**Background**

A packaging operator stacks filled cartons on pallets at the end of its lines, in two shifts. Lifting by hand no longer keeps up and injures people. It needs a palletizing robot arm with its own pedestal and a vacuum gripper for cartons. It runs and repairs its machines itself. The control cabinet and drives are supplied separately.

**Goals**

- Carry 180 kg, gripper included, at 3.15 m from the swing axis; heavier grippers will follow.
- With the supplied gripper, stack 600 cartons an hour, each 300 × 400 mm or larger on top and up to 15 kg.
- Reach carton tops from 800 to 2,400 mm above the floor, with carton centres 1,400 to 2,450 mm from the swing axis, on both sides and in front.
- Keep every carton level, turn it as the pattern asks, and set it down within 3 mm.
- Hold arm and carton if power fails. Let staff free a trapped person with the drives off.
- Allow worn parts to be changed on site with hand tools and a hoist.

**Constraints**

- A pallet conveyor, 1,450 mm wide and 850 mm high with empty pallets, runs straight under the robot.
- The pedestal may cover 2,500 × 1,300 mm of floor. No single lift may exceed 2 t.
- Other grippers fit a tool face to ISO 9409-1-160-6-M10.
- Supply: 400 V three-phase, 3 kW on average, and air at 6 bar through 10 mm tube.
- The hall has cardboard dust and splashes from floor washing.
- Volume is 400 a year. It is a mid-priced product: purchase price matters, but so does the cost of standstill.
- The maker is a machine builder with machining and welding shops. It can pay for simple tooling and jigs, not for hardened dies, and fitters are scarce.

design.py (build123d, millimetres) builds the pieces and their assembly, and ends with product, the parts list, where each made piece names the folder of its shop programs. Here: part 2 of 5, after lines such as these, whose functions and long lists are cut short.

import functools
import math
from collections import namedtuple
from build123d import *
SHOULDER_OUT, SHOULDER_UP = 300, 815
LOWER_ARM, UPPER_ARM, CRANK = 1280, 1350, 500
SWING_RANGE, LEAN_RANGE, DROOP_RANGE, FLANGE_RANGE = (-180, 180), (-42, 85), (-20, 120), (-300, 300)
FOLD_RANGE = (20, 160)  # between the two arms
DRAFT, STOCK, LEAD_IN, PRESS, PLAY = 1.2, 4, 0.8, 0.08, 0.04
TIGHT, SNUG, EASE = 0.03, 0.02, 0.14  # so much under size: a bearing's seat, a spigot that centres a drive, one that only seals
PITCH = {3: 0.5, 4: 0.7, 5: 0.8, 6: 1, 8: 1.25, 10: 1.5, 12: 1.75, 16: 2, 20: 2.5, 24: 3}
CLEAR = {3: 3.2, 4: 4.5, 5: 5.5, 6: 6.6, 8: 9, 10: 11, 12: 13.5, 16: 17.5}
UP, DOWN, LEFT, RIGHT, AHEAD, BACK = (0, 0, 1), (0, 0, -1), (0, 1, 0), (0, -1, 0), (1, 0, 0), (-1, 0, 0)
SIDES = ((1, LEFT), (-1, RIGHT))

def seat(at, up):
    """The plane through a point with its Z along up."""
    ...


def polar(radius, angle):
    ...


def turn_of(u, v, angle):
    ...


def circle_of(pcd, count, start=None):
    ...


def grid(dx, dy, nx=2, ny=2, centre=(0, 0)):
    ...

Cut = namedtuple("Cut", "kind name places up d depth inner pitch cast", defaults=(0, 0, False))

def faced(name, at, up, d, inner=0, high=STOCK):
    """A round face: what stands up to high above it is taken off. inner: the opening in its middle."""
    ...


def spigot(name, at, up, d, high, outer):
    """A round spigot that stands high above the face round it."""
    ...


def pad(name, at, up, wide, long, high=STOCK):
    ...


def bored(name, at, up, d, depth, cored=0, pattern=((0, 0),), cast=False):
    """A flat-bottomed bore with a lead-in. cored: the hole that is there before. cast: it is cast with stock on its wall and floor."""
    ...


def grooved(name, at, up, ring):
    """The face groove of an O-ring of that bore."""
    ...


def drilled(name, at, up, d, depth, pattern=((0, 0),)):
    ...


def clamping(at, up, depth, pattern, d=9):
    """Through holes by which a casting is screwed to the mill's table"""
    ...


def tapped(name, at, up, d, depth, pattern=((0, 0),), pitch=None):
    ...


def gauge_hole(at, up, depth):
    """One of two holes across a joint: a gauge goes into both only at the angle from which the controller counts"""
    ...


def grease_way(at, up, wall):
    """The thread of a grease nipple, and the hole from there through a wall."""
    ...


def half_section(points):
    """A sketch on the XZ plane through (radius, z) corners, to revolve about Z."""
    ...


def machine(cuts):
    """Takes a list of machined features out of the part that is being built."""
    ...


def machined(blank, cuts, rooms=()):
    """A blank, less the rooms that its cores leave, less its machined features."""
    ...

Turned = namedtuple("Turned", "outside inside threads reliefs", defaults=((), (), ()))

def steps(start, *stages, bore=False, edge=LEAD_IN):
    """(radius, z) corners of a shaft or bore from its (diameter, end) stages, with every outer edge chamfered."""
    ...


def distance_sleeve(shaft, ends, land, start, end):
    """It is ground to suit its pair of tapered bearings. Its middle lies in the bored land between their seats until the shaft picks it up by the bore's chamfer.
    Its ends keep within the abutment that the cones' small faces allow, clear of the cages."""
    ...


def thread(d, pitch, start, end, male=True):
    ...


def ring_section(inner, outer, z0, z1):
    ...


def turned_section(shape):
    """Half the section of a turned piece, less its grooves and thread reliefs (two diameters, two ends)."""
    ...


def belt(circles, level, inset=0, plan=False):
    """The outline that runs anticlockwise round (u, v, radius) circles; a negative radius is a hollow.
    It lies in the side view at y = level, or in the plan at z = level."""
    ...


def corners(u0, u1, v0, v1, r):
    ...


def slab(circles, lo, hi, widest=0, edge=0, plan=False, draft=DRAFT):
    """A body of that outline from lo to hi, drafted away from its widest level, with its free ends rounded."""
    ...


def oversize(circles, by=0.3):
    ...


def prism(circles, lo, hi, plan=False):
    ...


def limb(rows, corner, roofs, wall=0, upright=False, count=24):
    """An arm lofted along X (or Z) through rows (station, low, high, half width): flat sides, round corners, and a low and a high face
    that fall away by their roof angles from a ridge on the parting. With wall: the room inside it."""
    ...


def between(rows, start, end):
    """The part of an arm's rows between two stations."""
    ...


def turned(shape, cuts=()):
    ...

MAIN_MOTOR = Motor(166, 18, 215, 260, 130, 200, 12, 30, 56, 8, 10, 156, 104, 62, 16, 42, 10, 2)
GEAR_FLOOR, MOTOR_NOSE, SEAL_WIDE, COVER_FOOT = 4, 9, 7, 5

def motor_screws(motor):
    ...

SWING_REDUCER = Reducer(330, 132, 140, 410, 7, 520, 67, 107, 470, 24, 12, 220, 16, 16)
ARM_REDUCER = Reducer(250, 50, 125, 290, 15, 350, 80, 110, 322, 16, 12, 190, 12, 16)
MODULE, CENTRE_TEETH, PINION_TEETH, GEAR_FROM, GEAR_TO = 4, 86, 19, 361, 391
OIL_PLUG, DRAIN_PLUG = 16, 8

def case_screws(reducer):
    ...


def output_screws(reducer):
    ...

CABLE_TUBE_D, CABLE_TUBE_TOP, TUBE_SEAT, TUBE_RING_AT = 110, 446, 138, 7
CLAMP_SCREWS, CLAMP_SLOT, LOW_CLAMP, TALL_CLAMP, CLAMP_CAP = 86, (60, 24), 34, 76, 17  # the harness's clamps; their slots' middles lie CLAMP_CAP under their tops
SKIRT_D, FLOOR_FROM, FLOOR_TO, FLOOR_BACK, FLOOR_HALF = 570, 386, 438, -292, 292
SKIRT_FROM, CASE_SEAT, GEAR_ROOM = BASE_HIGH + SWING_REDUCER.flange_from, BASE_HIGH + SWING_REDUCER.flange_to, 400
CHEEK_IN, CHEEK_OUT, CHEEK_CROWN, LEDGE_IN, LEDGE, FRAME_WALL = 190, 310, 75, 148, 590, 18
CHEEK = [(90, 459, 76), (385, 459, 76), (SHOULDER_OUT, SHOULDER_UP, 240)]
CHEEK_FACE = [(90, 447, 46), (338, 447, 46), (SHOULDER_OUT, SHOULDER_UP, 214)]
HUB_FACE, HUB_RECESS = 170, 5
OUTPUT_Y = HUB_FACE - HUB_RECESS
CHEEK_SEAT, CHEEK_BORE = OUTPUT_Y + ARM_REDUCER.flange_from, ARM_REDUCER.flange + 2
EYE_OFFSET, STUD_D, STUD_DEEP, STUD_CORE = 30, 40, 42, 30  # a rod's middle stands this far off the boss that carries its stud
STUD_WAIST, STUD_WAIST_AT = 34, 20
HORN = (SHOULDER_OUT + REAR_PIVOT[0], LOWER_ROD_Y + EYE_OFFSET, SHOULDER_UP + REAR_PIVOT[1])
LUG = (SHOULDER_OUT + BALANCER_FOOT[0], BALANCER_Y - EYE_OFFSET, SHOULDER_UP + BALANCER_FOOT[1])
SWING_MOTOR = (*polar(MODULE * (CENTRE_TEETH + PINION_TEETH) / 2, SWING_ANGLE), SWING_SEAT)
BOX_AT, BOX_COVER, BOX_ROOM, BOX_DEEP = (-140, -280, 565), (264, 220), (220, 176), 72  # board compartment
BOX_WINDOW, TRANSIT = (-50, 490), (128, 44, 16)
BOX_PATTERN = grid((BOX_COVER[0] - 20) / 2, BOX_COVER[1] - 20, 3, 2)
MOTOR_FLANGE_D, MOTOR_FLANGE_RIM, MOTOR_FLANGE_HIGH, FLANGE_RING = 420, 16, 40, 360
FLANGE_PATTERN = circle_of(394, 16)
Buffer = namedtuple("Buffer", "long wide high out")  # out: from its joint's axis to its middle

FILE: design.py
SHOULDER_BUFFER, ELBOW_BUFFER, ARM_BUFFER = Buffer(100, 70, 70, 140), Buffer(120, 60, 36, 128), Buffer(100, 120, 42, 220)
BUFFER_PLATE, BUFFER_TAIL, BUFFER_SIDE, STOP_GAP = 6, 24, CHEEK_IN - 6, 0.5  # a buffer is met so many degrees past the range's end
LOBE, LOBE_AT, LOBE_CORNER = 28, (10, 44), 8  # from the middle of its buffer's top
CORBEL_LIP, CORBEL_DEEP = 16, 34
CHEEK_PANEL, PANEL_SUNK = [(88, 444, 20), (314, 444, 20), (390, 660, 20), (100, 660, 20)], 5
FILLER_AT, CHEEK_BOSS = (225, -211, 1072), (420, -CHEEK_OUT + 2, 604)
STOP_LUG, STOP_LUG_HALF = [(270, 342, 12), (345, 342, 12), (395, 410, 10), (270, 410, 10)], 25
FRAME_HARNESS = [((15, 108, FLOOR_TO + 1), 0), ((170, 10, FLOOR_TO + 1), 90)]  # each clamp's place and angle
FRAME_HARNESS_SCREWS = [tapped("cable clamp screws", at, UP, 5, 10, circle_of(CLAMP_SCREWS, 2, angle)) for at, angle in FRAME_HARNESS]
SHOULDER_GAUGE, ELBOW_GAUGE, GAUGE_DROOP = (70, 245), 280, 30  # the shoulder is gauged upright, the elbow at this droop
LOBE_END = CHEEK_IN - 8
TUBE_SEAL = (CABLE_TUBE_D, 130, 12)
WINDOW, CABLE_WAY = [(205, 472, 30), (300, 472, 30)], 52


def stud_lock(at, up, radius):
    """The hole, from the top of a boss of that radius, for the set screw that stands in the groove of its pressed stud."""
    return tapped("stud set screw", tuple(Vector(at) - Vector(up) * STUD_WAIST_AT + Vector(UP) * radius), UP, 8, radius - STUD_WAIST / 2 + 2)


def buffer_pattern(buffer):
    return grid(0, buffer.wide - 30, 1, 2, (-(buffer.long + BUFFER_TAIL) / 2, 0))


def buffer_holes(buffer, place):
    return Cut("tap", "buffer screws", [tuple((place * Pos(p)).position) for p in buffer_pattern(buffer)], tuple(Plane(place).z_dir), 6, 12, 0, PITCH[6])


def on_ledge(buffer, side):
    return [Pos(SHOULDER_OUT, side * (BUFFER_SIDE - buffer.wide / 2), LEDGE) * Rot(0, 0, angle) * Pos(buffer.out, 0) for angle in (0, 180)]


LEDGE_BUFFERS = ((SHOULDER_BUFFER, 1), (ELBOW_BUFFER, -1))
HORN_LOCK, LUG_LOCK = stud_lock(HORN, RIGHT, 40), stud_lock(LUG, LEFT, 38)
SWING_CASE_SCREWS = tapped("swing reducer screws", (0, 0, CASE_SEAT), DOWN, 12, 24, case_screws(SWING_REDUCER))
SWING_MOTOR_SCREWS = tapped("swing motor screws", SWING_MOTOR, UP, 12, 20, motor_screws(MAIN_MOTOR))
ARM_CASE_SCREWS = [tapped("reducer screws", (SHOULDER_OUT, s * CHEEK_SEAT, SHOULDER_UP), up, 12, 24, case_screws(ARM_REDUCER)) for s, up in SIDES]
FLANGE_SCREWS = [tapped("motor flange screws", (SHOULDER_OUT, s * CHEEK_OUT, SHOULDER_UP), up, 10, 22, FLANGE_PATTERN) for s, up in SIDES]
BOX_SCREWS = tapped("board cover screws", BOX_AT, RIGHT, 6, 15, BOX_PATTERN)
LANYARD_SCREW = tapped("lanyard screw", (BOX_AT[0] + 30, BOX_AT[1] + BOX_DEEP, BOX_AT[2] + 60), RIGHT, 5, 10)
BUFFER_HOLES = [buffer_holes(buffer, place) for buffer, side in LEDGE_BUFFERS for place in on_ledge(buffer, side)]
LEVEL_PLUG, LEVEL_WAY, LEVEL_RECESS = 24, (polar(1, 12)[0], 0, polar(1, 12)[1]), 54
SWING_LEVEL = GEAR_FROM + 18  # the oil stands at this hole's lower edge, so that pinion and centre gear dip into it
SWING_OIL = [tapped("oil level", (0, SKIRT_D / 2, SWING_LEVEL), LEFT, LEVEL_PLUG, 31, pitch=1.5), tapped("oil filler", (120, -60, FLOOR_TO + 1), UP, LEVEL_PLUG, 42, pitch=1.5)]
ARM_OIL = tapped("oil level", tuple(Vector(SHOULDER_OUT, 0, SHOULDER_UP) + Vector(LEVEL_WAY) * 222), LEVEL_WAY, LEVEL_PLUG, 30, grid(526, 0, 2, 1), 1.5)
# The filler's way ends above the cheek's open recess. A cross way, drilled up from a cast spot in the gear room, meets it there
OIL_KNEE, CROSS_WAY_SLOPE, CROSS_WAY_LONG, CROSS_WAY_D = 54, 40, 40, 10
CROSS_WAY = (0, *polar(1, 180 + CROSS_WAY_SLOPE))
CROSS_WAY_AT = tuple(Vector(FILLER_AT) + Vector(DOWN) * OIL_KNEE + Vector(CROSS_WAY) * CROSS_WAY_LONG)
ELBOW_FILLER = [tapped("oil filler", FILLER_AT, UP, OIL_PLUG, 14, pitch=1.5), drilled("oil way", FILLER_AT, UP, 12, OIL_KNEE + 6),
                drilled("cross way", CROSS_WAY_AT, CROSS_WAY, CROSS_WAY_D, CROSS_WAY_LONG)]
FRAME_CLAMPS = [clamping((0, 0, FLOOR_TO + 1), UP, 60, [*grid(70, 90, centre=(365, 0)), *grid(70, 190, centre=(365, 0)), (-262, 190), (-270, -130)]),
                clamping((0, -LEDGE_IN - 24, 0), RIGHT, 30, [(205, 480), (252, 480), (300, 480)]), clamping((0, LEDGE_IN + 24, 0), LEFT, 30, [(205, -480), (252, -480), (300, -480)]),
                clamping((0, -297, 0), RIGHT, 40, [(20, 985)]), clamping((0, LUG[1], 0), LEFT, 56, [(280, -1072)])]
FRAME_JIG = [*FRAME_CLAMPS, *BUFFER_HOLES, *SWING_OIL, ARM_OIL, *ELBOW_FILLER, HORN_LOCK, LUG_LOCK, LANYARD_SCREW, *FRAME_HARNESS_SCREWS, tapped("equipment hole", CHEEK_BOSS, RIGHT, 8, 10),
             gauge_hole((0, SKIRT_D / 2, 298), LEFT, 16), gauge_hole((SHOULDER_OUT + SHOULDER_GAUGE[0], LUG[1], SHOULDER_UP + SHOULDER_GAUGE[1]), LEFT, 54),
             gauge_hole((SHOULDER_OUT - polar(ELBOW_GAUGE, GAUGE_DROOP)[0], -296, SHOULDER_UP + polar(ELBOW_GAUGE, GAUGE_DROOP)[1]), RIGHT, 30),
             tapped("equipment holes", (0, FLOOR_HALF, 0), LEFT, 16, 24, [(-35, -414), (-190, -414)]),
             *(tapped("stop block holes", (*polar(SKIRT_D / 2, a), 322), (*polar(1, a), 0), 12, 14) for a in range(15, 360, 15))]
FRAME_CUTS = [
    faced("skirt", (0, 0, SKIRT_FROM), DOWN, SKIRT_D + 10, SWING_REDUCER.flange - 6),
    bored("flange recess", (0, 0, SKIRT_FROM), DOWN, SWING_REDUCER.flange + 2, CASE_SEAT - SKIRT_FROM, SWING_REDUCER.body - 2 * STOCK, cast=True),
    bored("swing reducer seat", (0, 0, CASE_SEAT), DOWN, SWING_REDUCER.body, 36, SWING_REDUCER.body - 2 * STOCK),
    bored("tube way", (0, 0, FLOOR_TO - 4), UP, CABLE_TUBE_D + 4, 35, CABLE_TUBE_D - 4),
    faced("seal face", (0, 0, FLOOR_TO - 4), UP, 160, CABLE_TUBE_D - 4, 8),
    bored("seal seat", (0, 0, FLOOR_TO - 4), UP, TUBE_SEAL[1], TUBE_SEAL[2], CABLE_TUBE_D - 4),
    pad("swing motor face", SWING_MOTOR, UP, 184, 184, 9),
    bored("swing motor seat", SWING_MOTOR, UP, MAIN_MOTOR.spigot, 7, 92),
    *(cut for s, up in SIDES for cut in (
        faced("cheek", (SHOULDER_OUT, s * CHEEK_OUT, SHOULDER_UP), up, MOTOR_FLANGE_D + 10, CHEEK_BORE - 2 * STOCK),
        bored("flange seat", (SHOULDER_OUT, s * CHEEK_OUT, SHOULDER_UP), up, CHEEK_BORE, CHEEK_OUT - CHEEK_SEAT, ARM_REDUCER.body - 2 * STOCK, cast=True),
        bored("reducer seat", (SHOULDER_OUT, s * CHEEK_SEAT, SHOULDER_UP), up, ARM_REDUCER.body, CHEEK_SEAT - CHEEK_IN - FRAME_WALL, ARM_REDUCER.body - 2 * STOCK))),
    faced("horn", HORN, RIGHT, 100), bored("stud seat", HORN, RIGHT, STUD_D, STUD_DEEP, STUD_CORE),
    faced("balancer lug", LUG, LEFT, 92), bored("stud seat", LUG, LEFT, STUD_D, STUD_DEEP),
    pad("board cover face", BOX_AT, RIGHT, BOX_COVER[0] + 16, BOX_COVER[1] + 16),
    SWING_CASE_SCREWS, SWING_MOTOR_SCREWS, *ARM_CASE_SCREWS, *FLANGE_SCREWS, BOX_SCREWS]


def cheeks():
    """Both cheeks as one body: drafted from the middle, and crowned from the full outline to the outer faces."""
    start, slope = CHEEK_OUT - 2 - CHEEK_CROWN, math.tan(math.radians(DRAFT))
    faces = []
    for side in (1, -1):
        sections = []
        for k in range(7):
            fade, rise = polar(1, 14 * k)
            share = ((1 - fade) / (1 - polar(1, 84)[0]) + 0.12 * k / 6) / 1.12
            circles = [[a + (b - a) * share for a, b in zip((u, v, r - start * slope), face)] for (u, v, r), face in zip(CHEEK, CHEEK_FACE)]
            sections.append(belt(circles, side * (start + CHEEK_CROWN * rise / polar(1, 84)[1])))
        for body in (Solid.make_loft([belt(CHEEK, 0), sections[0]], ruled=True), Solid.make_loft(sections)):
            faces += [f for f in body.faces() if min(abs(abs(f.center().Y) - y) for y in (0, start)) > 0.01]
    return Solid(Shell(faces)).fix()


def stop_lug():
    return slab(STOP_LUG, -STOP_LUG_HALF, STOP_LUG_HALF, edge=3)


@functools.cache
def frame_skin():
    box_x, box_y, box_z = BOX_AT
    with BuildPart() as skin:
        add(slab(corners(FLOOR_BACK, 300, FLOOR_FROM, FLOOR_TO, 18), -FLOOR_HALF, FLOOR_HALF, edge=8))
        add(prism([(-240, -190, 50), (-130, -240, 56), (320, -280, 16), (320, 280, 16), (-196, 250, 46), (-250, 200, 40), (-200, 0, 100)], 300, 500, plan=True), mode=Mode.INTERSECT)
        add(cheeks())
        for s, _ in SIDES:
            add(slab(CHEEK_PANEL, *sorted((s * CHEEK_OUT, s * (CHEEK_OUT - 2 - PANEL_SUNK))), s * CHEEK_OUT, draft=40), mode=Mode.SUBTRACT)
        revolve(ring_section(0, SKIRT_D, SKIRT_FROM - STOCK, FLOOR_TO - 12), Axis.Z)
        add(slab([(SHOULDER_OUT, SHOULDER_UP, MOTOR_FLANGE_D / 2 + 7)], -CHEEK_OUT - STOCK, CHEEK_OUT + STOCK))
        add(slab([(270, 860, 190), (HORN[0], HORN[2], 56), (-50, 800, -120)], -296, -CHEEK_IN + 10, edge=20))
        add(slab([(HORN[0], HORN[2], 44)], HORN[1] - STOCK, -270, draft=3))
        add(slab([(310, 930, 120), (LUG[0], LUG[2], 52)], CHEEK_IN - 10, LUG[1] - 2, edge=6))
        add(slab([(LUG[0], LUG[2], 33)], LUG[1] - 10, LUG[1] + STOCK))
        add(slab(corners(box_x - 146, 100, 420, box_z + 124, 24), box_y + 2, -LEDGE_IN + 10, edge=6))
        add(slab(corners(box_x - 134, box_x + 134, box_z - 112, box_z + 112, 12), box_y - STOCK, box_y + 10))
        add(stop_lug())
        x, y, z = FILLER_AT
        add(slab(corners(x - 20, x + 20, z - 50, z, 6), y - 20, -CHEEK_IN + 10, edge=6))
        add(slab([(CHEEK_BOSS[0], CHEEK_BOSS[2], 16)], CHEEK_BOSS[1], CHEEK_BOSS[1] + 20, edge=3, draft=5))
        x, y, z = FRAME_HARNESS[0][0]
        add(prism(corners(x - 51, x + 51, y - 14, y + 14, 5), z - 15, z, plan=True))
    return skin.part


@functools.cache
def frame_rooms():
    """The gap between the cheeks, the hollows of the cheeks, the gear room, the relief under the floor, the board compartment, the recesses of the level plugs, and the cross way's spot."""
    with BuildPart() as gap:
        with BuildSketch(Plane.YZ.offset(-330)) as section:
            half = [(LEDGE_IN, FLOOR_TO + 1), (LEDGE_IN, LEDGE), (CHEEK_IN, LEDGE), (CHEEK_IN, 1190)]
            Polygon(*half, *((-y, z) for y, z in half[::-1]), align=None)
            fillet(section.vertices().group_by(Axis.Y)[0], 28)
            fillet([v for v in section.vertices() if abs(v.X) == CHEEK_IN and v.Y == LEDGE], 6)
        extrude(amount=920)
        for buffer, s in LEDGE_BUFFERS:  # corbels under the buffers
            edge = BUFFER_SIDE - buffer.wide
            with BuildSketch(Plane.YZ.offset(SHOULDER_OUT - buffer.out - buffer.long / 2 - 4)):
                Polygon(*[(s * y, z) for y, z in ((edge, LEDGE), (edge, LEDGE - CORBEL_LIP), (LEDGE_IN, LEDGE - CORBEL_DEEP), (LEDGE_IN, LEDGE))][::s], align=None)
            extrude(amount=420, mode=Mode.SUBTRACT)
        add(prism(corners(LUG[0] - 60, LUG[0] + 60, LUG[2] + 38, LUG[2] + 70, 10), 0, LUG[1]))
    with BuildPart() as cheek:
        add(slab([(92, 478, 52), (362, 478, 52), (442, 716, 52), (118, 716, 52)], CHEEK_IN + FRAME_WALL, CHEEK_OUT - FRAME_WALL - 2, 250, 14))
        add(slab([(90, 474, 52), (378, 474, 52), (412, 535, 32), (78, 535, 32)], LEDGE_IN + FRAME_WALL, 260, 220, 12))
        add(prism([(SHOULDER_OUT, SHOULDER_UP, 216)], 150, 320), mode=Mode.SUBTRACT)
        add(prism(WINDOW, 250, CHEEK_OUT + STOCK))
        add(prism([(x, z + CABLE_WAY, r) for x, z, r in WINDOW], LEDGE_IN, 200))  # cable way
    with BuildPart() as seats:
        add(prism([(SHOULDER_OUT, SHOULDER_UP, ARM_REDUCER.body / 2 - STOCK)], CHEEK_IN, CHEEK_OUT))
        add(prism([(SHOULDER_OUT, SHOULDER_UP, CHEEK_BORE / 2 - STOCK)], CHEEK_SEAT + STOCK, CHEEK_OUT + STOCK))
        add(prism([(SHOULDER_OUT, SHOULDER_UP, 198)], CHEEK_SEAT + STOCK, CHEEK_OUT - 33))
        add(prism([(SHOULDER_OUT, SHOULDER_UP, 198)], CHEEK_IN - 1, CHEEK_IN + FRAME_WALL + 2))
    with BuildPart() as horn:
        add(slab([(170, 985, 48), (-12, 992, 34), (70, 905, 14)], -268, 1 - CHEEK_IN, edge=10))
        add(prism([(SHOULDER_OUT, SHOULDER_UP, 220)], -300, -180), mode=Mode.SUBTRACT)
        add(prism([(HORN[0], HORN[2], STUD_CORE / 2)], HORN[1] - STOCK, -CHEEK_IN))
        add(prism([(HORN[0], HORN[2], 26)], -290, 1 - CHEEK_IN))
    with BuildPart() as gears:
        revolve(ring_section(0, SWING_REDUCER.flange - 6, SKIRT_FROM - STOCK, CASE_SEAT - STOCK), Axis.Z)
        revolve(ring_section(0, SWING_REDUCER.body - 2 * STOCK, SKIRT_FROM, GEAR_TO), Axis.Z)
        revolve(ring_section(0, SKIRT_D - 54, CASE_SEAT + 35, GEAR_ROOM), Axis.Z)
        revolve(ring_section(0, CABLE_TUBE_D - 4, GEAR_TO, FLOOR_TO + 3), Axis.Z)
        add(prism([(*SWING_MOTOR[:2], 46)], GEAR_FROM, FLOOR_TO + 3, plan=True))
    with BuildPart() as recesses:
        with BuildSketch(*(seat(at, LEVEL_WAY) for at in ARM_OIL.places)):
            RectangleRounded(LEVEL_RECESS, LEVEL_RECESS, 12)
        extrude(amount=24)
        with BuildSketch(seat(CROSS_WAY_AT, CROSS_WAY)):
            Circle(CROSS_WAY_D / 2 + 2)
        extrude(amount=20)
    apron = prism(corners(200, 480, FLOOR_FROM - 30, FLOOR_TO - 26, 10), -LEDGE_IN, LEDGE_IN).cut(prism([(0, 0, SKIRT_D / 2 + 2)], SKIRT_FROM, FLOOR_TO, plan=True), stop_lug())
    with BuildPart() as box:
        with BuildSketch(seat(BOX_AT, RIGHT).offset(STOCK)):
            RectangleRounded(*BOX_ROOM, 18)
        extrude(amount=-BOX_DEEP - STOCK, taper=2)
        add(prism([(*p, TRANSIT[1] / 2) for p in grid(TRANSIT[0] - TRANSIT[1], 0, 2, 1, BOX_WINDOW)], -CHEEK_IN, -LEDGE_IN))
        add(prism([(-236, 460, 18), (-160, 440, 18), (6, 440, 18), (6, 548, 18), (-236, 548, 18)], BOX_AT[1] + 26, -LEDGE_IN - FRAME_WALL - 2))
        add(prism(corners(-70, 30, 520, BOX_AT[2] + 98, 18), BOX_AT[1] + 22, -CHEEK_IN - FRAME_WALL - 4))
    return [gap.part, cheek.part, cheek.part.mirror(Plane.XZ), seats.part, seats.part.mirror(Plane.XZ), horn.part, gears.part, apron, box.part, *recesses.part.solids()]


def make_frame():
    return machined(frame_skin(), FRAME_CUTS + FRAME_JIG, frame_rooms())


MOTOR_SCREWS = tapped("motor screws", (0, 0, MOTOR_FLANGE_HIGH), UP, 12, 20, motor_screws(MAIN_MOTOR))
JACKING_HOLES = tapped("jacking holes", (0, 0, MOTOR_FLANGE_RIM + 2), UP, 10, MOTOR_FLANGE_RIM + 6, circle_of(394, 4))
FLANGE_OIL_PATTERN = grid(0, 280, 1, 2)
FLANGE_OIL = tapped("oil fill and drain", (0, 0, MOTOR_FLANGE_HIGH), UP, OIL_PLUG, 40, FLANGE_OIL_PATTERN, 1.5)
MOTOR_FLANGE_CUTS = [
    faced("spigot end", (0, 0, -6), DOWN, CHEEK_BORE + 20, 310),
    spigot("spigot and joint face", (0, 0, 0), DOWN, CHEEK_BORE - SNUG, 6, MOTOR_FLANGE_D + 10),
    grooved("O-ring groove", (0, 0, 0), DOWN, FLANGE_RING),
    drilled("screw holes", (0, 0, 0), DOWN, CLEAR[10], MOTOR_FLANGE_RIM + 4, FLANGE_PATTERN),
    faced("motor face", (0, 0, MOTOR_FLANGE_HIGH), UP, 360, MAIN_MOTOR.spigot - 12),
    bored("motor seat", (0, 0, MOTOR_FLANGE_HIGH), UP, MAIN_MOTOR.spigot, 32, MAIN_MOTOR.spigot - 12),
    bored("screw seats", (0, 0, MOTOR_FLANGE_RIM + 2), UP, 19, 2, 0, FLANGE_PATTERN),
    MOTOR_SCREWS, JACKING_HOLES, FLANGE_OIL]


@functools.cache
def motor_flange_skin():
    r, top, bore = MOTOR_FLANGE_D / 2, MOTOR_FLANGE_HIGH + STOCK, MAIN_MOTOR.spigot / 2 - STOCK
    with BuildPart() as skin:
        revolve(half_section([(bore - 2, 11), (bore - 1, 10), (156, 10), (162, -6 - STOCK), (180, -6 - STOCK), (182, -STOCK), (r - 0.5, -STOCK), (r, 11), (r - 0.3, MOTOR_FLANGE_RIM), (r - 2, MOTOR_FLANGE_RIM + 2),
                              (182, MOTOR_FLANGE_RIM + 2), (170, 29), (130, 36), (124, top), (bore, top)]), Axis.Z)
        for x, y, _ in FLANGE_OIL.places:
            add(slab([(x, y, 21)], 20, top, plan=True, draft=8))
    return skin.part


def make_motor_flange():
    return machined(motor_flange_skin(), MOTOR_FLANGE_CUTS)


def make_oil_plug():
    with BuildPart() as plug:  # DIN 908 M16 x 1.5
        revolve(turned_section(Turned(steps(-11, (OIL_PLUG, 0), (24, 5)))), Axis.Z)
        with BuildSketch(Plane.XY.offset(5)):
            RegularPolygon(4, 6, major_radius=False)
        extrude(amount=-7, mode=Mode.SUBTRACT)
    return plug.part


def taper_plug(d, long, sunk):
    with BuildPart() as plug:  # DIN 906
        revolve(turned_section(Turned(steps(-sunk - long, (d, -sunk)))), Axis.Z)
        with BuildSketch():
            RegularPolygon(d / 4, 6, major_radius=False)
        extrude(amount=-sunk - long / 2, mode=Mode.SUBTRACT)
    return plug.part


def buffer_block(buffer):
    with BuildPart() as block:
        with BuildSketch(Plane.XY.offset(BUFFER_PLATE)):
            RectangleRounded(buffer.long, buffer.wide, 5)
        extrude(amount=buffer.high - BUFFER_PLATE)
        fillet(block.edges().group_by(Axis.Z)[-1], 3)
    return block.part


def buffer_plate(buffer):
    with BuildPart() as plate:
        with BuildSketch():
            with Locations((-BUFFER_TAIL / 2, 0)):
                RectangleRounded(buffer.long + BUFFER_TAIL, buffer.wide, 5)
            with Locations(buffer_pattern(buffer)):
                Circle(CLEAR[6] / 2, mode=Mode.SUBTRACT)
        extrude(amount=BUFFER_PLATE)
    return plate.part


def stop_lobes(limits, buffer):
    """The outlines of a hub's two lobes, each with its large circle first. A lobe's flat meets its buffer just past the end of the range."""
    top = LEDGE + buffer.high - SHOULDER_UP
    heel, toe = ((buffer.out + way * (buffer.long / 2 - 3), top + LOBE_CORNER, LOBE_CORNER) for way in (-1, 1))
    return [[(*turn_of(way * x, z, limit + way * STOP_GAP), r) for x, z, r in ((buffer.out + LOBE_AT[0], top + LOBE_AT[1], LOBE), *(heel, toe)[::way])]
            for way, limit in ((1, limits[1]), (-1, limits[0]))]


def lobe_middles(lobes):
    return [lobe[0][:2] for lobe in lobes]


def lobe_bodies(lobes, lo, hi):
    return [slab(oversize(lobe, 0.5), lo, hi, edge=3) for lobe in lobes]


SHOULDER_LOBES, ELBOW_LOBES = stop_lobes(LEAN_RANGE, SHOULDER_BUFFER), stop_lobes(DROOP_RANGE, ELBOW_BUFFER)

# ---------------------------------------------------------------- lower arm
LOWER_ROWS = [(-20, -82, 188, 110), (200, -73, 210, 112), (550, -65, 196, 108), (900, -64, 170, 106), (1080, -63, 138, 113), (1200, -60, 102, 121), (LOWER_ARM, -56, 72, 121)]
LOWER_SECTION = dict(corner=32, roofs=(2, 12), upright=True)  # the flat back clears the parallel rod while an arm buffer is squeezed
LOWER_WALL, FORK_IN, FORK_OUT, FORK_R, FORK_DEEP, JOURNAL_D = 18, 75, 125, 78, 150, 85
FOOT_RIGHT, FOOT_LEFT, EAR_FACE = -76, 104, -114
STEADY_BEARING = (120, 180, 28)  # 6024, between crank and lower arm
HUB_RINGS = (150, 220)  # O-rings inside and outside the reducer's through bolts
HUB_BOLTS = tapped("reducer bolts", (0, OUTPUT_Y, 0), LEFT, 16, 30, output_screws(ARM_REDUCER))
AXLE_PATTERN = circle_of(104, 4)
AXLE_SCREWS = tapped("axle screws", (0, FORK_OUT, LOWER_ARM), LEFT, 8, 18, AXLE_PATTERN)
LOWER_ARM_CLAMPS = [*(clamping((0, s * 114, 0), up, 40, [(x, -s * z) for x, z in ((-25, 400), (130, 400), (-20, 1060), (50, 1060))]) for s, up in SIDES),
                    clamping((0, LOBE_END, 0), LEFT, 82, [(x, -z) for x, z in lobe_middles(SHOULDER_LOBES)[1:]])]
LOWER_ARM_GATE = (lobe_middles(SHOULDER_LOBES)[0][0], LOBE_END, lobe_middles(SHOULDER_LOBES)[0][1])
FORK_FLOOR = LOWER_ARM - FORK_DEEP
FORK_WAY, LINER_WALL = corners(-32, 44, -46, 46, 24), 5  # the harness's way through the fork's floor
# The harness crosses the elbow in a sleeve, whose holders are screwed under a shelf in each arm
HARNESS_D, HARNESS_WAY, HOLDER_HIGH, HOLDER_SCREWS, SHELF_AT, SHELF_THICK = 32, 44, 40, 68, (0, 0, 150), 16
LOWER_HOLDER_SCREWS = tapped("sleeve holder screws", SHELF_AT, DOWN, 5, 10, grid(0, HOLDER_SCREWS, 1, 2))
# One arm buffer sits in the fork and meets the flat under the upper arm's keel. The other sits under the upper arm's tail and meets a pad on the lower arm's back
KEEL_FLAT, BACK_PAD, STOP_WALL = 68, -76, 32
FOLDED, SPREAD = (Pos(0, 0, LOWER_ARM) * Rot(0, 90 - angle, 0) for angle in (FOLD_RANGE[0] - STOP_GAP, FOLD_RANGE[1] + STOP_GAP))  # the upper arm as it meets them
FORK_BUFFER = FOLDED * Pos(ARM_BUFFER.out, 0, KEEL_FLAT - ARM_BUFFER.high) * Rot(0, 0, 180)
TAIL_BUFFER = SPREAD.inverse() * Pos(BACK_PAD - ARM_BUFFER.high, 0, LOWER_ARM - ARM_BUFFER.out) * Rot(0, 90, 0) * Rot(0, 0, 180)
FORK_BUFFER_HOLES, TAIL_BUFFER_HOLES = (buffer_holes(ARM_BUFFER, place) for place in (FORK_BUFFER, TAIL_BUFFER))
SEAT_FROM, SEAT_TO = -ARM_BUFFER.long / 2 - BUFFER_TAIL - 8, ARM_BUFFER.long / 2 + 8
BUFFER_SEAT, BUFFER_ANVIL = corners(SEAT_FROM, SEAT_TO, -STOP_WALL, 2, 6), corners(-SEAT_TO, SEAT_TO, ARM_BUFFER.high, ARM_BUFFER.high + STOP_WALL + 6, 6)
BUFFER_ROOM = [(SEAT_FROM, 10, 10), (SEAT_TO + 10, 10, 10), (SEAT_TO + 10, 60, 10), (SEAT_FROM - 120, 60, 10)]
LOWER_ARM_CUTS = [
    faced("lobe", LOWER_ARM_GATE, LEFT, 60),
    faced("hub", (0, HUB_FACE, 0), LEFT, 300, 110),
    bored("output seat", (0, HUB_FACE, 0), LEFT, ARM_REDUCER.output, HUB_RECESS, 110),
    *(grooved("O-ring groove", (0, OUTPUT_Y, 0), LEFT, ring) for ring in HUB_RINGS),
    faced("ear", (0, EAR_FACE, 0), RIGHT, 220, 160),
    bored("steady bearing seat", (0, EAR_FACE, 0), RIGHT, STEADY_BEARING[1] - TIGHT, STEADY_BEARING[2] + 1, 166),
    *(cut for s, up in SIDES for cut in (faced("fork", (0, s * FORK_OUT, LOWER_ARM), up, 140, JOURNAL_D - 2 * STOCK),
                                         bored("journal seat", (0, s * FORK_OUT, LOWER_ARM), up, JOURNAL_D, FORK_OUT - FORK_IN + 1, JOURNAL_D - 2 * STOCK))),
    gauge_hole((SHOULDER_GAUGE[0], HUB_FACE - 24, SHOULDER_GAUGE[1]), LEFT, 16), HUB_BOLTS, AXLE_SCREWS, FORK_BUFFER_HOLES, LOWER_HOLDER_SCREWS, *LOWER_ARM_CLAMPS]


def lower_hub():
    return [(0, 0, 172), (60, 190, 80), (*lobe_middles(SHOULDER_LOBES)[1], LOBE - 3)]


@functools.cache
def lower_arm_skin():
    with BuildPart() as skin:
        add(limb(LOWER_ROWS, **LOWER_SECTION))
        add(slab([(0, LOWER_ARM, FORK_R)], 2 - FORK_OUT, FORK_OUT - 2, edge=10))
        add(slab([(0, LOWER_ARM, 63)], -FORK_OUT - STOCK, FORK_OUT + STOCK))
        add(slab(lower_hub(), FOOT_LEFT, HUB_FACE - 24, edge=14))
        add(lobe_bodies(SHOULDER_LOBES, FOOT_LEFT, LOBE_END))
        add(slab([(0, 0, 144)], HUB_FACE - 30, HUB_FACE + STOCK))
        add(slab([(0, 0, 128)], EAR_FACE + 1, FOOT_RIGHT, edge=8))
        add(slab([(0, 0, 106)], EAR_FACE - STOCK, EAR_FACE + 10))
        add(SPREAD * TAIL_BUFFER * slab(BUFFER_ANVIL, -ARM_BUFFER.wide / 2 - 6, ARM_BUFFER.wide / 2 + 6, edge=3))
    return skin.part


@functools.cache
def lower_arm_rooms():
    """The hollow of the arm, the arch at its foot with the hub's holes, and the fork's gap with the buffer's seat."""
    with BuildPart() as hollow:
        add(limb(between(LOWER_ROWS, 20, FORK_FLOOR - 20), wall=LOWER_WALL, **LOWER_SECTION))
        add(prism([(0, 0, 112)], -120, FOOT_RIGHT), mode=Mode.SUBTRACT)
        add(prism(corners(-100, HARNESS_WAY / 2 + 14, SHELF_AT[2], SHELF_AT[2] + SHELF_THICK, 6), -120, 120), mode=Mode.SUBTRACT)
        add(prism([(*SHELF_AT[:2], HARNESS_WAY / 2)], SHELF_AT[2], SHELF_AT[2] + SHELF_THICK, plan=True))
        add(FORK_BUFFER * prism(oversize(BUFFER_ROOM, STOP_WALL), -120, 120), mode=Mode.SUBTRACT)
        add(prism(corners(BACK_PAD, BACK_PAD + STOP_WALL + 6, LOWER_ARM - ARM_BUFFER.out - SEAT_TO, FORK_FLOOR, 6), -120, 120), mode=Mode.SUBTRACT)
    with BuildPart() as foot:
        with BuildSketch(Plane.YZ), Locations(((FOOT_LEFT + FOOT_RIGHT) / 2, -60)):
            RectangleRounded(FOOT_LEFT - FOOT_RIGHT, 220, 60)
        extrude(amount=230, both=True)
        add(prism([(0, 0, 55)], 0, HUB_FACE + STOCK))
        add(prism([(0, 0, 132)], FOOT_LEFT - 20, HUB_FACE - 46).cut(prism(corners(-108, -74, 20, 140, 8), 0, HUB_FACE)))
        add(prism([(0, 0, 83)], EAR_FACE - STOCK, 0))
    with BuildPart() as fork:
        with BuildSketch(Plane.YZ), Locations((0, LOWER_ARM - 20)):
            RectangleRounded(2 * FORK_IN, 2 * FORK_DEEP - 40, 16)
        extrude(amount=150, both=True)
        add(prism([(0, LOWER_ARM, JOURNAL_D / 2 - STOCK)], -FORK_OUT - STOCK, FORK_OUT + STOCK))
        add(prism(FORK_WAY, FORK_FLOOR - 30, FORK_FLOOR + 30, plan=True))
        add(FORK_BUFFER * prism(BUFFER_ROOM, -FORK_IN, FORK_IN))
    return [hollow.part, foot.part, fork.part]


def make_lower_arm():
    return machined(lower_arm_skin(), LOWER_ARM_CUTS, lower_arm_rooms())


# ---------------------------------------------------------------- rod pivots
PIVOT_BEARING = (35, 72, 23)  # spherical roller bearing 22207
WRIST_BEARING = (35, 62, 18)  # tapered roller bearing 32007
PIVOT_NUT = (35, 52, 8)  # KM7
EYE_R, EYE_WIDE, EYE_NECK, EYE_SOCKET, ROD_D, ROD_WALL = 50, 40, 105, 30, 40, 5
WASHER_LONG, PIN_SEAT, PIN_HEAD, PIN_HEAD_THICK, KEEPER = 12, 44, 80, 6, (31, 0)
CLEVIS_IN, CLEVIS_OUT, SLEEVE_LONG = 30, 65, 42
WRIST_RIGHT, WRIST_LEFT, WRIST_IN, TIP_HALF, TIP_SEAT, TIP_LAND = 130, 126, 80, 72, 26, 54
STACK = PIVOT_BEARING[2] / 2 + WASHER_LONG  # from a rod's middle to the back of its sealing washers
WRIST_STACK = TIP_HALF - TIP_SEAT + WRIST_BEARING[2] + WASHER_LONG
WASHER_HUB = 45  # a lip seal runs on it, and holds the washer until its pin is in
# The small seals, and those of the elbow and its link, have their lips outward: they keep dirt out, and lift to let air and old grease go
LARGE_SEAL, SMALL_SEAL = (WASHER_HUB, PIVOT_BEARING[1], SEAL_WIDE), (WASHER_HUB, WRIST_BEARING[1], SEAL_WIDE)
SEALING_WASHER = Turned(steps(0, (WASHER_HUB, WASHER_LONG - 2.5), (84, WASHER_LONG)), steps(0, (35.1, WASHER_LONG), bore=True))
CLAMP_SLEEVE = Turned(steps(0, (PIN_SEAT - PLAY, SLEEVE_LONG), edge=0.5), steps(0, (35.05, SLEEVE_LONG), bore=True, edge=0.5))
WRIST_SPACER = distance_sleeve(WRIST_BEARING[0], 41, TIP_LAND, TIP_SEAT - TIP_HALF, TIP_HALF - TIP_SEAT)
STUD_END = EYE_OFFSET + STACK + 11.5
PIVOT_STUD = Turned(steps(2 - STUD_DEEP, (STUD_D + PRESS, 0), (50, EYE_OFFSET - STACK), (35, STUD_END)), (), [thread(35, 1.5, STUD_END, STUD_END - 14)],
                    [(STUD_WAIST, STUD_D + 1, -STUD_WAIST_AT - 4.3, 4.3 - STUD_WAIST_AT)])
KEEPER_HOLE = drilled("keeper screw", (0, 0, -PIN_HEAD_THICK), DOWN, CLEAR[8], PIN_HEAD_THICK + 1, [KEEPER])


def through_pin(face, stack):
    """A pin whose head lies on a fork's face, that far from the fork's middle."""
    end = face + stack + SLEEVE_LONG + 10.5
    return Turned(steps(-PIN_HEAD_THICK, (PIN_HEAD, 0), (PIN_SEAT - PLAY, face - stack), (35, end)), (), [thread(35, 1.5, end, end - 13)])


CLEVIS_PIN, WRIST_SHAFT = through_pin(CLEVIS_OUT, STACK), through_pin(WRIST_RIGHT, WRIST_STACK)


def clevis_cuts(x):
    return [*(cut for s, up in SIDES for cut in (faced("clevis", (x, s * CLEVIS_OUT, 0), up, 96), bored("pin seat", (x, s * CLEVIS_OUT, 0), up, PIN_SEAT, CLEVIS_OUT - CLEVIS_IN + 1))),
            tapped("keeper screw", (x, CLEVIS_OUT, 0), LEFT, 8, 17, [KEEPER])]


def eye_cuts(z=0):
    cored = SMALL_SEAL[1] - 2 * STOCK
    return [*(faced("eye", (0, s * EYE_WIDE / 2, z), up, 96, cored) for s, up in SIDES),
            bored("bearing seat", (0, EYE_WIDE / 2, z), LEFT, PIVOT_BEARING[1] - TIGHT, (EYE_WIDE + PIVOT_BEARING[2]) / 2, cored),
            bored("seal seat", (0, -EYE_WIDE / 2, z), RIGHT, SMALL_SEAL[1] - TIGHT, (EYE_WIDE - PIVOT_BEARING[2]) / 2 + 1, cored)]


def eye_grease(radius, z=0):
    """It feeds the groove round the bearing's outer ring."""
    return grease_way((-radius, 0, z), BACK, radius - PIVOT_BEARING[1] / 2)


def eye_hole(z=0):
    """The cast hole of an eye, narrowest on the parting."""
    return slab([(0, z, SMALL_SEAL[1] / 2 - STOCK)], -EYE_WIDE, EYE_WIDE, draft=-2)


def make_sealing_washer():
    return turned(SEALING_WASHER)


def make_clamp_sleeve():
    return turned(CLAMP_SLEEVE)


def make_wrist_bearing_spacer():
    return turned(WRIST_SPACER)


def make_pivot_stud():
    return turned(PIVOT_STUD)


def make_clevis_pin():
    return turned(CLEVIS_PIN, [KEEPER_HOLE])

def make_wrist_shaft():
    return turned(WRIST_SHAFT, [KEEPER_HOLE])


EYE_END = faced("neck", (0, 0, EYE_NECK), UP, 60)
EYE_THREAD = tapped("rod thread", (0, 0, EYE_NECK), UP, 24, 36)
EYE_LOCK = tapped("set screw", (26, 0, EYE_NECK - 16), AHEAD, 8, 19)
ROD_EYE_CUTS = [EYE_END, bored("tube socket", (0, 0, EYE_NECK), UP, ROD_D + 0.3, EYE_SOCKET)]
BALANCER_EYE_CUTS = [*eye_cuts(), EYE_END, EYE_THREAD]


@functools.cache
def eye_skin():
    with BuildPart() as skin:
        add(slab([(0, 0, EYE_R), (60, 66, -36), (0, 70, 18), (-60, 66, -36)], 1 - EYE_WIDE / 2, EYE_WIDE / 2 - 1, edge=4))
        add(slab([(0, 0, 45)], -EYE_WIDE / 2 - STOCK, EYE_WIDE / 2 + STOCK))
        revolve(half_section([(0, 40), (16, 40), (26, 66), (26, EYE_NECK + STOCK - 1), (0, EYE_NECK + STOCK)]), Axis.Z)
        add(eye_hole(), mode=Mode.SUBTRACT)
    return skin.part


def make_rod_eye():
    return machined(eye_skin(), ROD_EYE_CUTS + eye_cuts() + eye_grease(EYE_R))


def make_balancer_eye():
    return machined(machined(eye_skin(), BALANCER_EYE_CUTS), [EYE_LOCK, *eye_grease(EYE_R)])


TUBE_START = EYE_NECK - EYE_SOCKET
LOWER_TUBE, UPPER_TUBE = LOWER_ARM - 2 * TUBE_START, UPPER_ARM - 2 * TUBE_START
ROD_VENT = drilled("vent", (-ROD_D / 2, 0, 100), BACK, 3, ROD_WALL + 2)


def round_tube(d, wall, long, cuts=()):
    with BuildPart() as tube:
        with BuildSketch():
            Circle(d / 2)
            Circle(d / 2 - wall, mode=Mode.SUBTRACT)
        extrude(amount=long)
        machine(cuts)
    return tube.part


def make_lower_rod_tube():
    return round_tube(ROD_D, ROD_WALL, LOWER_TUBE, [ROD_VENT])


def make_upper_rod_tube():
    return round_tube(ROD_D, ROD_WALL, UPPER_TUBE, [ROD_VENT])


# ---------------------------------------------------------------- crank, counterweight and parallel rod
CRANK_IN, WEIGHT_SEAT = -122, (-335, -22, -94)
WEB_TIP, WEB_HEEL = (-375, -20, 26), (-300, -58, 26)  # they stay 8 above the frame's ledge when the upper buffer is squeezed by half
BRIDGE = [(-412, -68, 22), (-258, -68, 22)]
WEIGHT_BACK, WEIGHT_FRONT, WEIGHT_HALF, WEIGHT_THICK, WEIGHT_SUNK = -95, 95, 92, 40, 14  # counterweight
WEIGHT_PATTERN, WEIGHT_PAD = grid(70, 110), (116, 156)
WEIGHT_BOLTS = tapped("counterweight bolts", WEIGHT_SEAT, DOWN, 16, 28, WEIGHT_PATTERN)
CRANK_CLAMPS = [clamping((0, -LOBE_END, 0), RIGHT, 66, [*lobe_middles(ELBOW_LOBES), (80, -145), (-195, 20), (-100, -130)]),
                clamping((0, CLEVIS_OUT, 0), LEFT, 40, [(-425, 4)]), clamping((0, -CLEVIS_OUT, 0), RIGHT, 40, [(-425, -4)]),
                clamping(WEIGHT_SEAT, DOWN, 56, grid(156, 80, centre=(0, 14)))]
CRANK_CUTS = [
    faced("hub", (0, -HUB_FACE, 0), RIGHT, 300, 70),
    bored("output seat", (0, -HUB_FACE, 0), RIGHT, ARM_REDUCER.output, HUB_RECESS, 70),
    *(grooved("O-ring groove", (0, -OUTPUT_Y, 0), RIGHT, ring) for ring in HUB_RINGS),
    tapped("reducer bolts", (0, -OUTPUT_Y, 0), RIGHT, 16, 30, output_screws(ARM_REDUCER)),
    faced("spigot end", (0, EAR_FACE + STEADY_BEARING[2], 0), LEFT, 150, 70),
    spigot("steady bearing seat", (0, EAR_FACE, 0), LEFT, STEADY_BEARING[0] + TIGHT, STEADY_BEARING[2], 150),
    *clevis_cuts(-CRANK), gauge_hole((-ELBOW_GAUGE, 3 - HUB_FACE, 0), RIGHT, 16),
    pad("counterweight seat", WEIGHT_SEAT, DOWN, WEIGHT_PAD[0] + 16, WEIGHT_PAD[1] + 30), WEIGHT_BOLTS, *CRANK_CLAMPS]
WEIGHT_CLAMPS = [clamping((0, 0, STOCK), UP, WEIGHT_THICK + STOCK + 2, [(-78, 40), (-78, -40), (78, 0)])]
WEIGHT_CUTS = [pad("seat", (0, 0, 0), UP, WEIGHT_PAD[0] + 16, WEIGHT_PAD[1] + 16), *WEIGHT_CLAMPS,
               drilled("bolt holes", (0, 0, 0), UP, CLEAR[16], WEIGHT_THICK - WEIGHT_SUNK + 2, WEIGHT_PATTERN),
               bored("counterbores", (0, 0, -WEIGHT_THICK), DOWN, 28, WEIGHT_SUNK, 0, WEIGHT_PATTERN)]
ROD_ROWS = [(40, -30, 30, 17), (140, -33, 33, 22), (340, -40, 40, 27), (640, -44, 44, 29), (940, -40, 40, 27), (1140, -33, 33, 22), (LOWER_ARM - 40, -30, 30, 17)]
ROD_CLAMPS = [clamping((0, 26, LOWER_ARM / 2), LEFT, 54, [(0, s * z) for s in (1, -1) for z in (440, 560)], 7)]
ROD_EYE_R = 56
PARALLEL_ROD_CUTS = [cut for z in (0, LOWER_ARM) for cut in eye_cuts(z) + eye_grease(ROD_EYE_R, z)] + ROD_CLAMPS


def crank_web():
    front = lobe_middles(ELBOW_LOBES)[0]
    return [(0, 0, 184), (*front, LOBE - 3), (-10, 10, 172), WEB_TIP, WEB_HEEL]


@functools.cache
def crank_skin():
    with BuildPart() as skin:
        add(slab(crank_web(), 3 - HUB_FACE, CRANK_IN, edge=8))
        add(slab([(0, 0, 144)], -HUB_FACE - STOCK, 10 - HUB_FACE))
        add(slab([(0, 0, 69)], CRANK_IN - 5, EAR_FACE + STEADY_BEARING[2] + STOCK, CRANK_IN - 5))
        add(lobe_bodies(ELBOW_LOBES, -LOBE_END, CRANK_IN))
        add(slab(BRIDGE, -136, 66, edge=8))
        add(slab([(-404, -62, 18), (-260, -62, 18), (-260, -34, 18), (*WEB_TIP[:2], 22)], CRANK_IN - 8, -88, CRANK_IN, edge=6))
        x, y, z = WEIGHT_SEAT
        add(slab(corners(x - WEIGHT_PAD[0] / 2, x + WEIGHT_PAD[0] / 2, z - STOCK, z + 20, 4), y - WEIGHT_PAD[1] / 2, y + WEIGHT_PAD[1] / 2))
        add(slab([(-CRANK, 0, 55), (-415, -32, 44), (-285, -62, 22)], 2 - CLEVIS_OUT, CLEVIS_OUT - 2, edge=8))
        add(slab([(-CRANK, 0, 44)], -CLEVIS_OUT - STOCK, CLEVIS_OUT + STOCK))
    return skin.part


@functools.cache
def crank_rooms():
    """The gap of the clevis, and the hole through the hub."""
    return [prism([(-570, -80, 10), (-455, -80, 10), (-412, -68, -24), (-250, -34, 10), (-250, 70, 10), (-570, 70, 10)], -CLEVIS_IN, CLEVIS_IN),
            prism([(0, 0, 38)], -HUB_FACE - STOCK, EAR_FACE + STEADY_BEARING[2] + STOCK)]


def make_crank():
    return machined(crank_skin(), CRANK_CUTS, crank_rooms())


def counterweight_skin():
    return slab(corners(WEIGHT_BACK, WEIGHT_FRONT, -WEIGHT_HALF, WEIGHT_HALF, 30), -WEIGHT_THICK, STOCK, -WEIGHT_THICK / 2, 6, plan=True, draft=3)


def make_counterweight():
    return machined(counterweight_skin(), WEIGHT_CUTS)


@functools.cache
def parallel_rod_skin():
    with BuildPart() as skin:
        add(limb(ROD_ROWS, corner=10, roofs=(10, 10), upright=True))
        for z in (0, LOWER_ARM):
            add(slab([(0, z, ROD_EYE_R)], 1 - EYE_WIDE / 2, EYE_WIDE / 2 - 1, edge=5))
            add(slab([(0, z, 45)], -EYE_WIDE / 2 - STOCK, EYE_WIDE / 2 + STOCK))
            add(eye_hole(z), mode=Mode.SUBTRACT)
    return skin.part


def make_parallel_rod():
    return machined(parallel_rod_skin(), PARALLEL_ROD_CUTS)


# ---------------------------------------------------------------- upper arm
UPPER_ROWS = [(-CRANK, -50, 52, 58), (-420, -24, 108, 61), (-330, 14, 170, 70), (-230, 58, 258, 78), (-130, 88, 324, 80), (0, 92, 322, 80), (150, 92, 305, 80), (280, 86, 288, 80),
              (430, 70, 266, 80), (700, 24, 216, 78), (1000, -20, 158, 74), (1250, -52, 98, 70), (UPPER_ARM, -52, 54, 68)]
UPPER_SECTION = dict(corner=20, roofs=(4, 4), count=38)
UPPER_WALL, ELBOW_HALF, TIP_R = 11, 70, 57
ELBOW_BEARING, ELBOW_SEAL = (65, 100, 23), (80, 100, 9)  # tapered roller bearing 32013
ELBOW_SEAT = ELBOW_HALF - ELBOW_SEAL[2] - 1 - ELBOW_BEARING[2]
ELBOW_R, ELBOW_LAND = 72, 90
ELBOW_CORE, TIP_CORE = ELBOW_LAND - 2 * STOCK, TIP_LAND - 2 * STOCK
KEEL = [(0, 0, ELBOW_R), (152, KEEL_FLAT - 66, -66), (300, KEEL_FLAT + 52, 52), (-250, 116, 56), (-150, -18, -66)]
ELBOW_GREASE = grease_way((0, 30, 0.6 - ELBOW_R), DOWN, ELBOW_R - ELBOW_BEARING[1] / 2 + 5)
TIP_GREASE = grease_way((UPPER_ARM + TIP_R, 0, 0), AHEAD, TIP_R - WRIST_BEARING[1] / 2 + STOCK)
KEEL_HOLDER, KEEL_POCKET = (110, 0, KEEL_FLAT), corners(82, 160, -46, 46, 8)  # the harness's way in
UPPER_HOLDER_SCREWS = tapped("sleeve holder screws", KEEL_HOLDER, DOWN, 5, 10, grid(0, HOLDER_SCREWS, 1, 2))
ARM_SLOTS = [[(-6, 230, 33), (156, 214, 33)], [(444, 181, 33), (612, 155, 33)]]
TIP_WAY = corners(1170, 1270, -36, 36, 30)  # the cables' way out to the wrist
ARM_PADS = [(82, [(345, 205), (342, 163)]), (80, [(702, 165), (690, 103)]), (74, [(1138, 68), (1135, 28)]), (73, [(1205, 63), (1197, 3)]), (82, [(-140, 135)]), (72, [(-335, 112)])]
EQUIPMENT_HOLES = [tapped("equipment holes", (0, s * y, 0), up, 12, 30, [(x, -s * z) for x, z in holes]) for s, up in SIDES for y, holes in ARM_PADS]
UPPER_ARM_GATE = (ARM_PADS[0][1][0][0], ARM_PADS[0][0], ARM_PADS[0][1][0][1])
UPPER_ARM_CUTS = [
    *(cut for s, up in SIDES for cut in (
        faced("elbow hub", (0, s * ELBOW_HALF, 0), up, 130, ELBOW_CORE),
        bored("elbow bearing seat", (0, s * ELBOW_HALF, 0), up, ELBOW_BEARING[1] - TIGHT, ELBOW_HALF - ELBOW_SEAT, ELBOW_CORE),
        bored("elbow sleeve land", (0, s * ELBOW_SEAT, 0), up, ELBOW_LAND, ELBOW_SEAT + 1, ELBOW_CORE),
        faced("tip", (UPPER_ARM, s * TIP_HALF, 0), up, 100, TIP_CORE),
        bored("wrist bearing seat", (UPPER_ARM, s * TIP_HALF, 0), up, WRIST_BEARING[1] - TIGHT, TIP_SEAT, TIP_CORE),
        bored("wrist sleeve land", (UPPER_ARM, s * (TIP_HALF - TIP_SEAT), 0), up, TIP_LAND, TIP_HALF - TIP_SEAT + 1, TIP_CORE))),
    faced("equipment pad", UPPER_ARM_GATE, LEFT, 60), *clevis_cuts(-CRANK), *EQUIPMENT_HOLES, *ELBOW_GREASE, *TIP_GREASE, TAIL_BUFFER_HOLES, UPPER_HOLDER_SCREWS]


@functools.cache
def upper_arm_skin():
    with BuildPart() as skin:
        add(limb(UPPER_ROWS, **UPPER_SECTION))
        add(slab(KEEL, 2 - ELBOW_HALF, ELBOW_HALF - 2, edge=8))
        add(TAIL_BUFFER * slab(BUFFER_SEAT, -ARM_BUFFER.wide / 2 - 3, ARM_BUFFER.wide / 2 + 3))
        for x, r, boss, half in ((0, 0, 62, ELBOW_HALF), (-CRANK, 56, 44, CLEVIS_OUT), (UPPER_ARM, TIP_R, 46, TIP_HALF)):
            if r:
                add(slab([(x, 0, r)], 2 - half, half - 2, edge=8))
            add(slab([(x, 0, boss)], -half - STOCK, half + STOCK))
        for y, holes in ARM_PADS:
            add(slab([(x, z, 17) for x, z in holes], -y, y))
    return skin.part


@functools.cache
def upper_arm_rooms():
    """The hollow of the arm, its slots and cable ways, the buffer's seat and the gap of its tail, and the holes of its two hubs."""
    with BuildPart() as hollow:
        add(limb(between(UPPER_ROWS, -340, 1280), wall=UPPER_WALL, **UPPER_SECTION))
        add(slab([(-200, 104, 36), (-60, 96, 40), (70, 110, 40), (250, 124, 34), (0, 150, 30)], -55, 55, edge=6))
        add(prism([(0, 0, 68)], -80, 80), mode=Mode.SUBTRACT)
        add(prism(corners(20, 300, 0, KEEL_FLAT + STOP_WALL, 10), -80, 80), mode=Mode.SUBTRACT)
        add(TAIL_BUFFER * prism(corners(SEAT_FROM - 40, SEAT_TO + 44, -STOP_WALL, 60, 16), -80, 80), mode=Mode.SUBTRACT)
    ways = [prism(KEEL_POCKET, -20, KEEL_FLAT, plan=True), prism([(*KEEL_HOLDER[:2], HARNESS_WAY / 2)], 0, 130, plan=True), prism(TIP_WAY, -100, 150, plan=True)]
    buffer_seat = TAIL_BUFFER * prism(BUFFER_ROOM, -FORK_IN, FORK_IN)
    gap = prism([(-570, -70, 10), (-300, -70, 10), (-470, 120, 10), (-570, 120, 10)], -CLEVIS_IN, CLEVIS_IN)
    hubs = [prism([(0, 0, ELBOW_CORE / 2)], -ELBOW_HALF - STOCK, ELBOW_HALF + STOCK), prism([(UPPER_ARM, 0, TIP_CORE / 2)], -TIP_HALF - STOCK, TIP_HALF + STOCK)]
    return [hollow.part, *(prism(slot, -90, 90) for slot in ARM_SLOTS), *ways, buffer_seat, gap, *hubs]


def make_upper_arm():
    return machined(upper_arm_skin(), UPPER_ARM_CUTS, upper_arm_rooms())


def grommet(plug, at, way, d):
    """A split rubber plug that grips a bundle of that diameter where it passes."""
    with BuildPart() as rubber:
        add(plug)
        with BuildSketch(seat(at, way)):
            Circle(d / 2)
        extrude(amount=40, both=True, mode=Mode.SUBTRACT)
    return rubber.part


def tip_grommet(level, fall, at, climb, d):
    """It lies in a wall of the arm's tip at that level and fall; the bundle climbs through it."""
    wall = Pos((TIP_WAY[0][0] + TIP_WAY[1][0]) / 2, 0, level) * Rot(0, fall, 0) * prism([(0, 0, 100)], -UPPER_WALL / 2 - 1, UPPER_WALL / 2 + 1, plan=True)
    return grommet(prism(oversize(TIP_WAY), level - 50, level + 50, plan=True).intersect(wall), at, (polar(1, climb)[0], 0, polar(1, climb)[1]), d)


def make_cheek_grommet():
    return grommet(prism(oversize(WINDOW), 0, FRAME_WALL), ((WINDOW[0][0] + WINDOW[1][0]) / 2, 0, WINDOW[0][1]), LEFT, 26)


def make_fork_liner():
    """A smooth mouth in which the harness's sleeve moves freely."""
    with BuildPart() as liner:
        add(prism(oversize(FORK_WAY, PRESS / 2), FORK_FLOOR - 26, FORK_FLOOR, plan=True))
        add(prism(oversize(FORK_WAY, 4), FORK_FLOOR, FORK_FLOOR + LINER_WALL, plan=True))
        add(prism(oversize(FORK_WAY, -LINER_WALL), FORK_FLOOR - 26, FORK_FLOOR + LINER_WALL, plan=True), mode=Mode.SUBTRACT)
        fillet([edge for k in (0, -1) for edge in liner.faces().sort_by(Axis.Z)[k].inner_wires()[0].edges()], LINER_WALL - 1)
    return liner.part


def make_top_arm_grommet():
    return tip_grommet(100, 17, (1220, -12.5, 99), 39, 23)


def make_bottom_arm_grommet():
    return tip_grommet(-44, 3, (1211, 15, -43), -54, 22)


# ---------------------------------------------------------------- elbow axle and levelling link
LINK_BEARING, HEAD_BEARING, LINK_SEAL = (60, 95, 23), (60, 95, 46), (72, 95, 10)  # 32012 and SL04 5012
RING_NUT, END_NUT = (65, 85, 12), (60, 80, 11)  # KM13 and KM12
CONE_BACK, SLEEVE_END, AXLE_STEP = ELBOW_SEAT + ELBOW_BEARING[2], FORK_OUT + 2, FORK_OUT + 17
JOURNAL_STEP, JOURNAL_NUT, JOURNAL_END, CAP_SEAT, AXLE_FLANGE = 160, 295, 310, 307, (120, 10)
# The axle is one piece from the balancer to the link. It is pressed into the fork's left cheek up to its flange, and screwed there. The journal is pressed
# into the right cheek round it, and the ring nut clamps journal, cones and sleeve against the axle's shoulder. The ground seal tracks pass the cheeks freely.
AXLE = Turned(steps(-JOURNAL_END, (END_NUT[0], -AXLE_STEP), (ELBOW_BEARING[0], CONE_BACK), (ELBOW_SEAL[0], FORK_IN), (JOURNAL_D + TIGHT, FORK_OUT), (AXLE_FLANGE[0], FORK_OUT + AXLE_FLANGE[1]),
                    (72, JOURNAL_NUT - HEAD_BEARING[2]), (END_NUT[0], JOURNAL_END)), (),
              [thread(RING_NUT[0], 2, -AXLE_STEP, 3 - SLEEVE_END), *(thread(END_NUT[0], 2, s * JOURNAL_END, s * (JOURNAL_NUT - 3)) for s, _ in SIDES)])
AXLE_HOLES = drilled("flange screws", (0, 0, FORK_OUT + AXLE_FLANGE[1]), UP, CLEAR[8], AXLE_FLANGE[1] + 1, AXLE_PATTERN)
JOURNAL = Turned(steps(CONE_BACK, (ELBOW_SEAL[0], FORK_IN), (JOURNAL_D + TIGHT, SLEEVE_END)), steps(CONE_BACK, (ELBOW_BEARING[0] + SNUG, SLEEVE_END), bore=True))
ELBOW_SPACER = distance_sleeve(ELBOW_BEARING[0], 72, ELBOW_LAND, -ELBOW_SEAT, ELBOW_SEAT)
JOURNAL_SPACER = Turned(steps(AXLE_STEP, (LINK_SEAL[0], JOURNAL_STEP)), steps(AXLE_STEP, (END_NUT[0] + PLAY, JOURNAL_STEP), bore=True, edge=0.5))
LINK_GAP = (JOURNAL_STEP + LINK_BEARING[2], JOURNAL_NUT - LINK_BEARING[2])
LINK_LAND = 86
LINK_CORE = LINK_LAND - 2 * STOCK
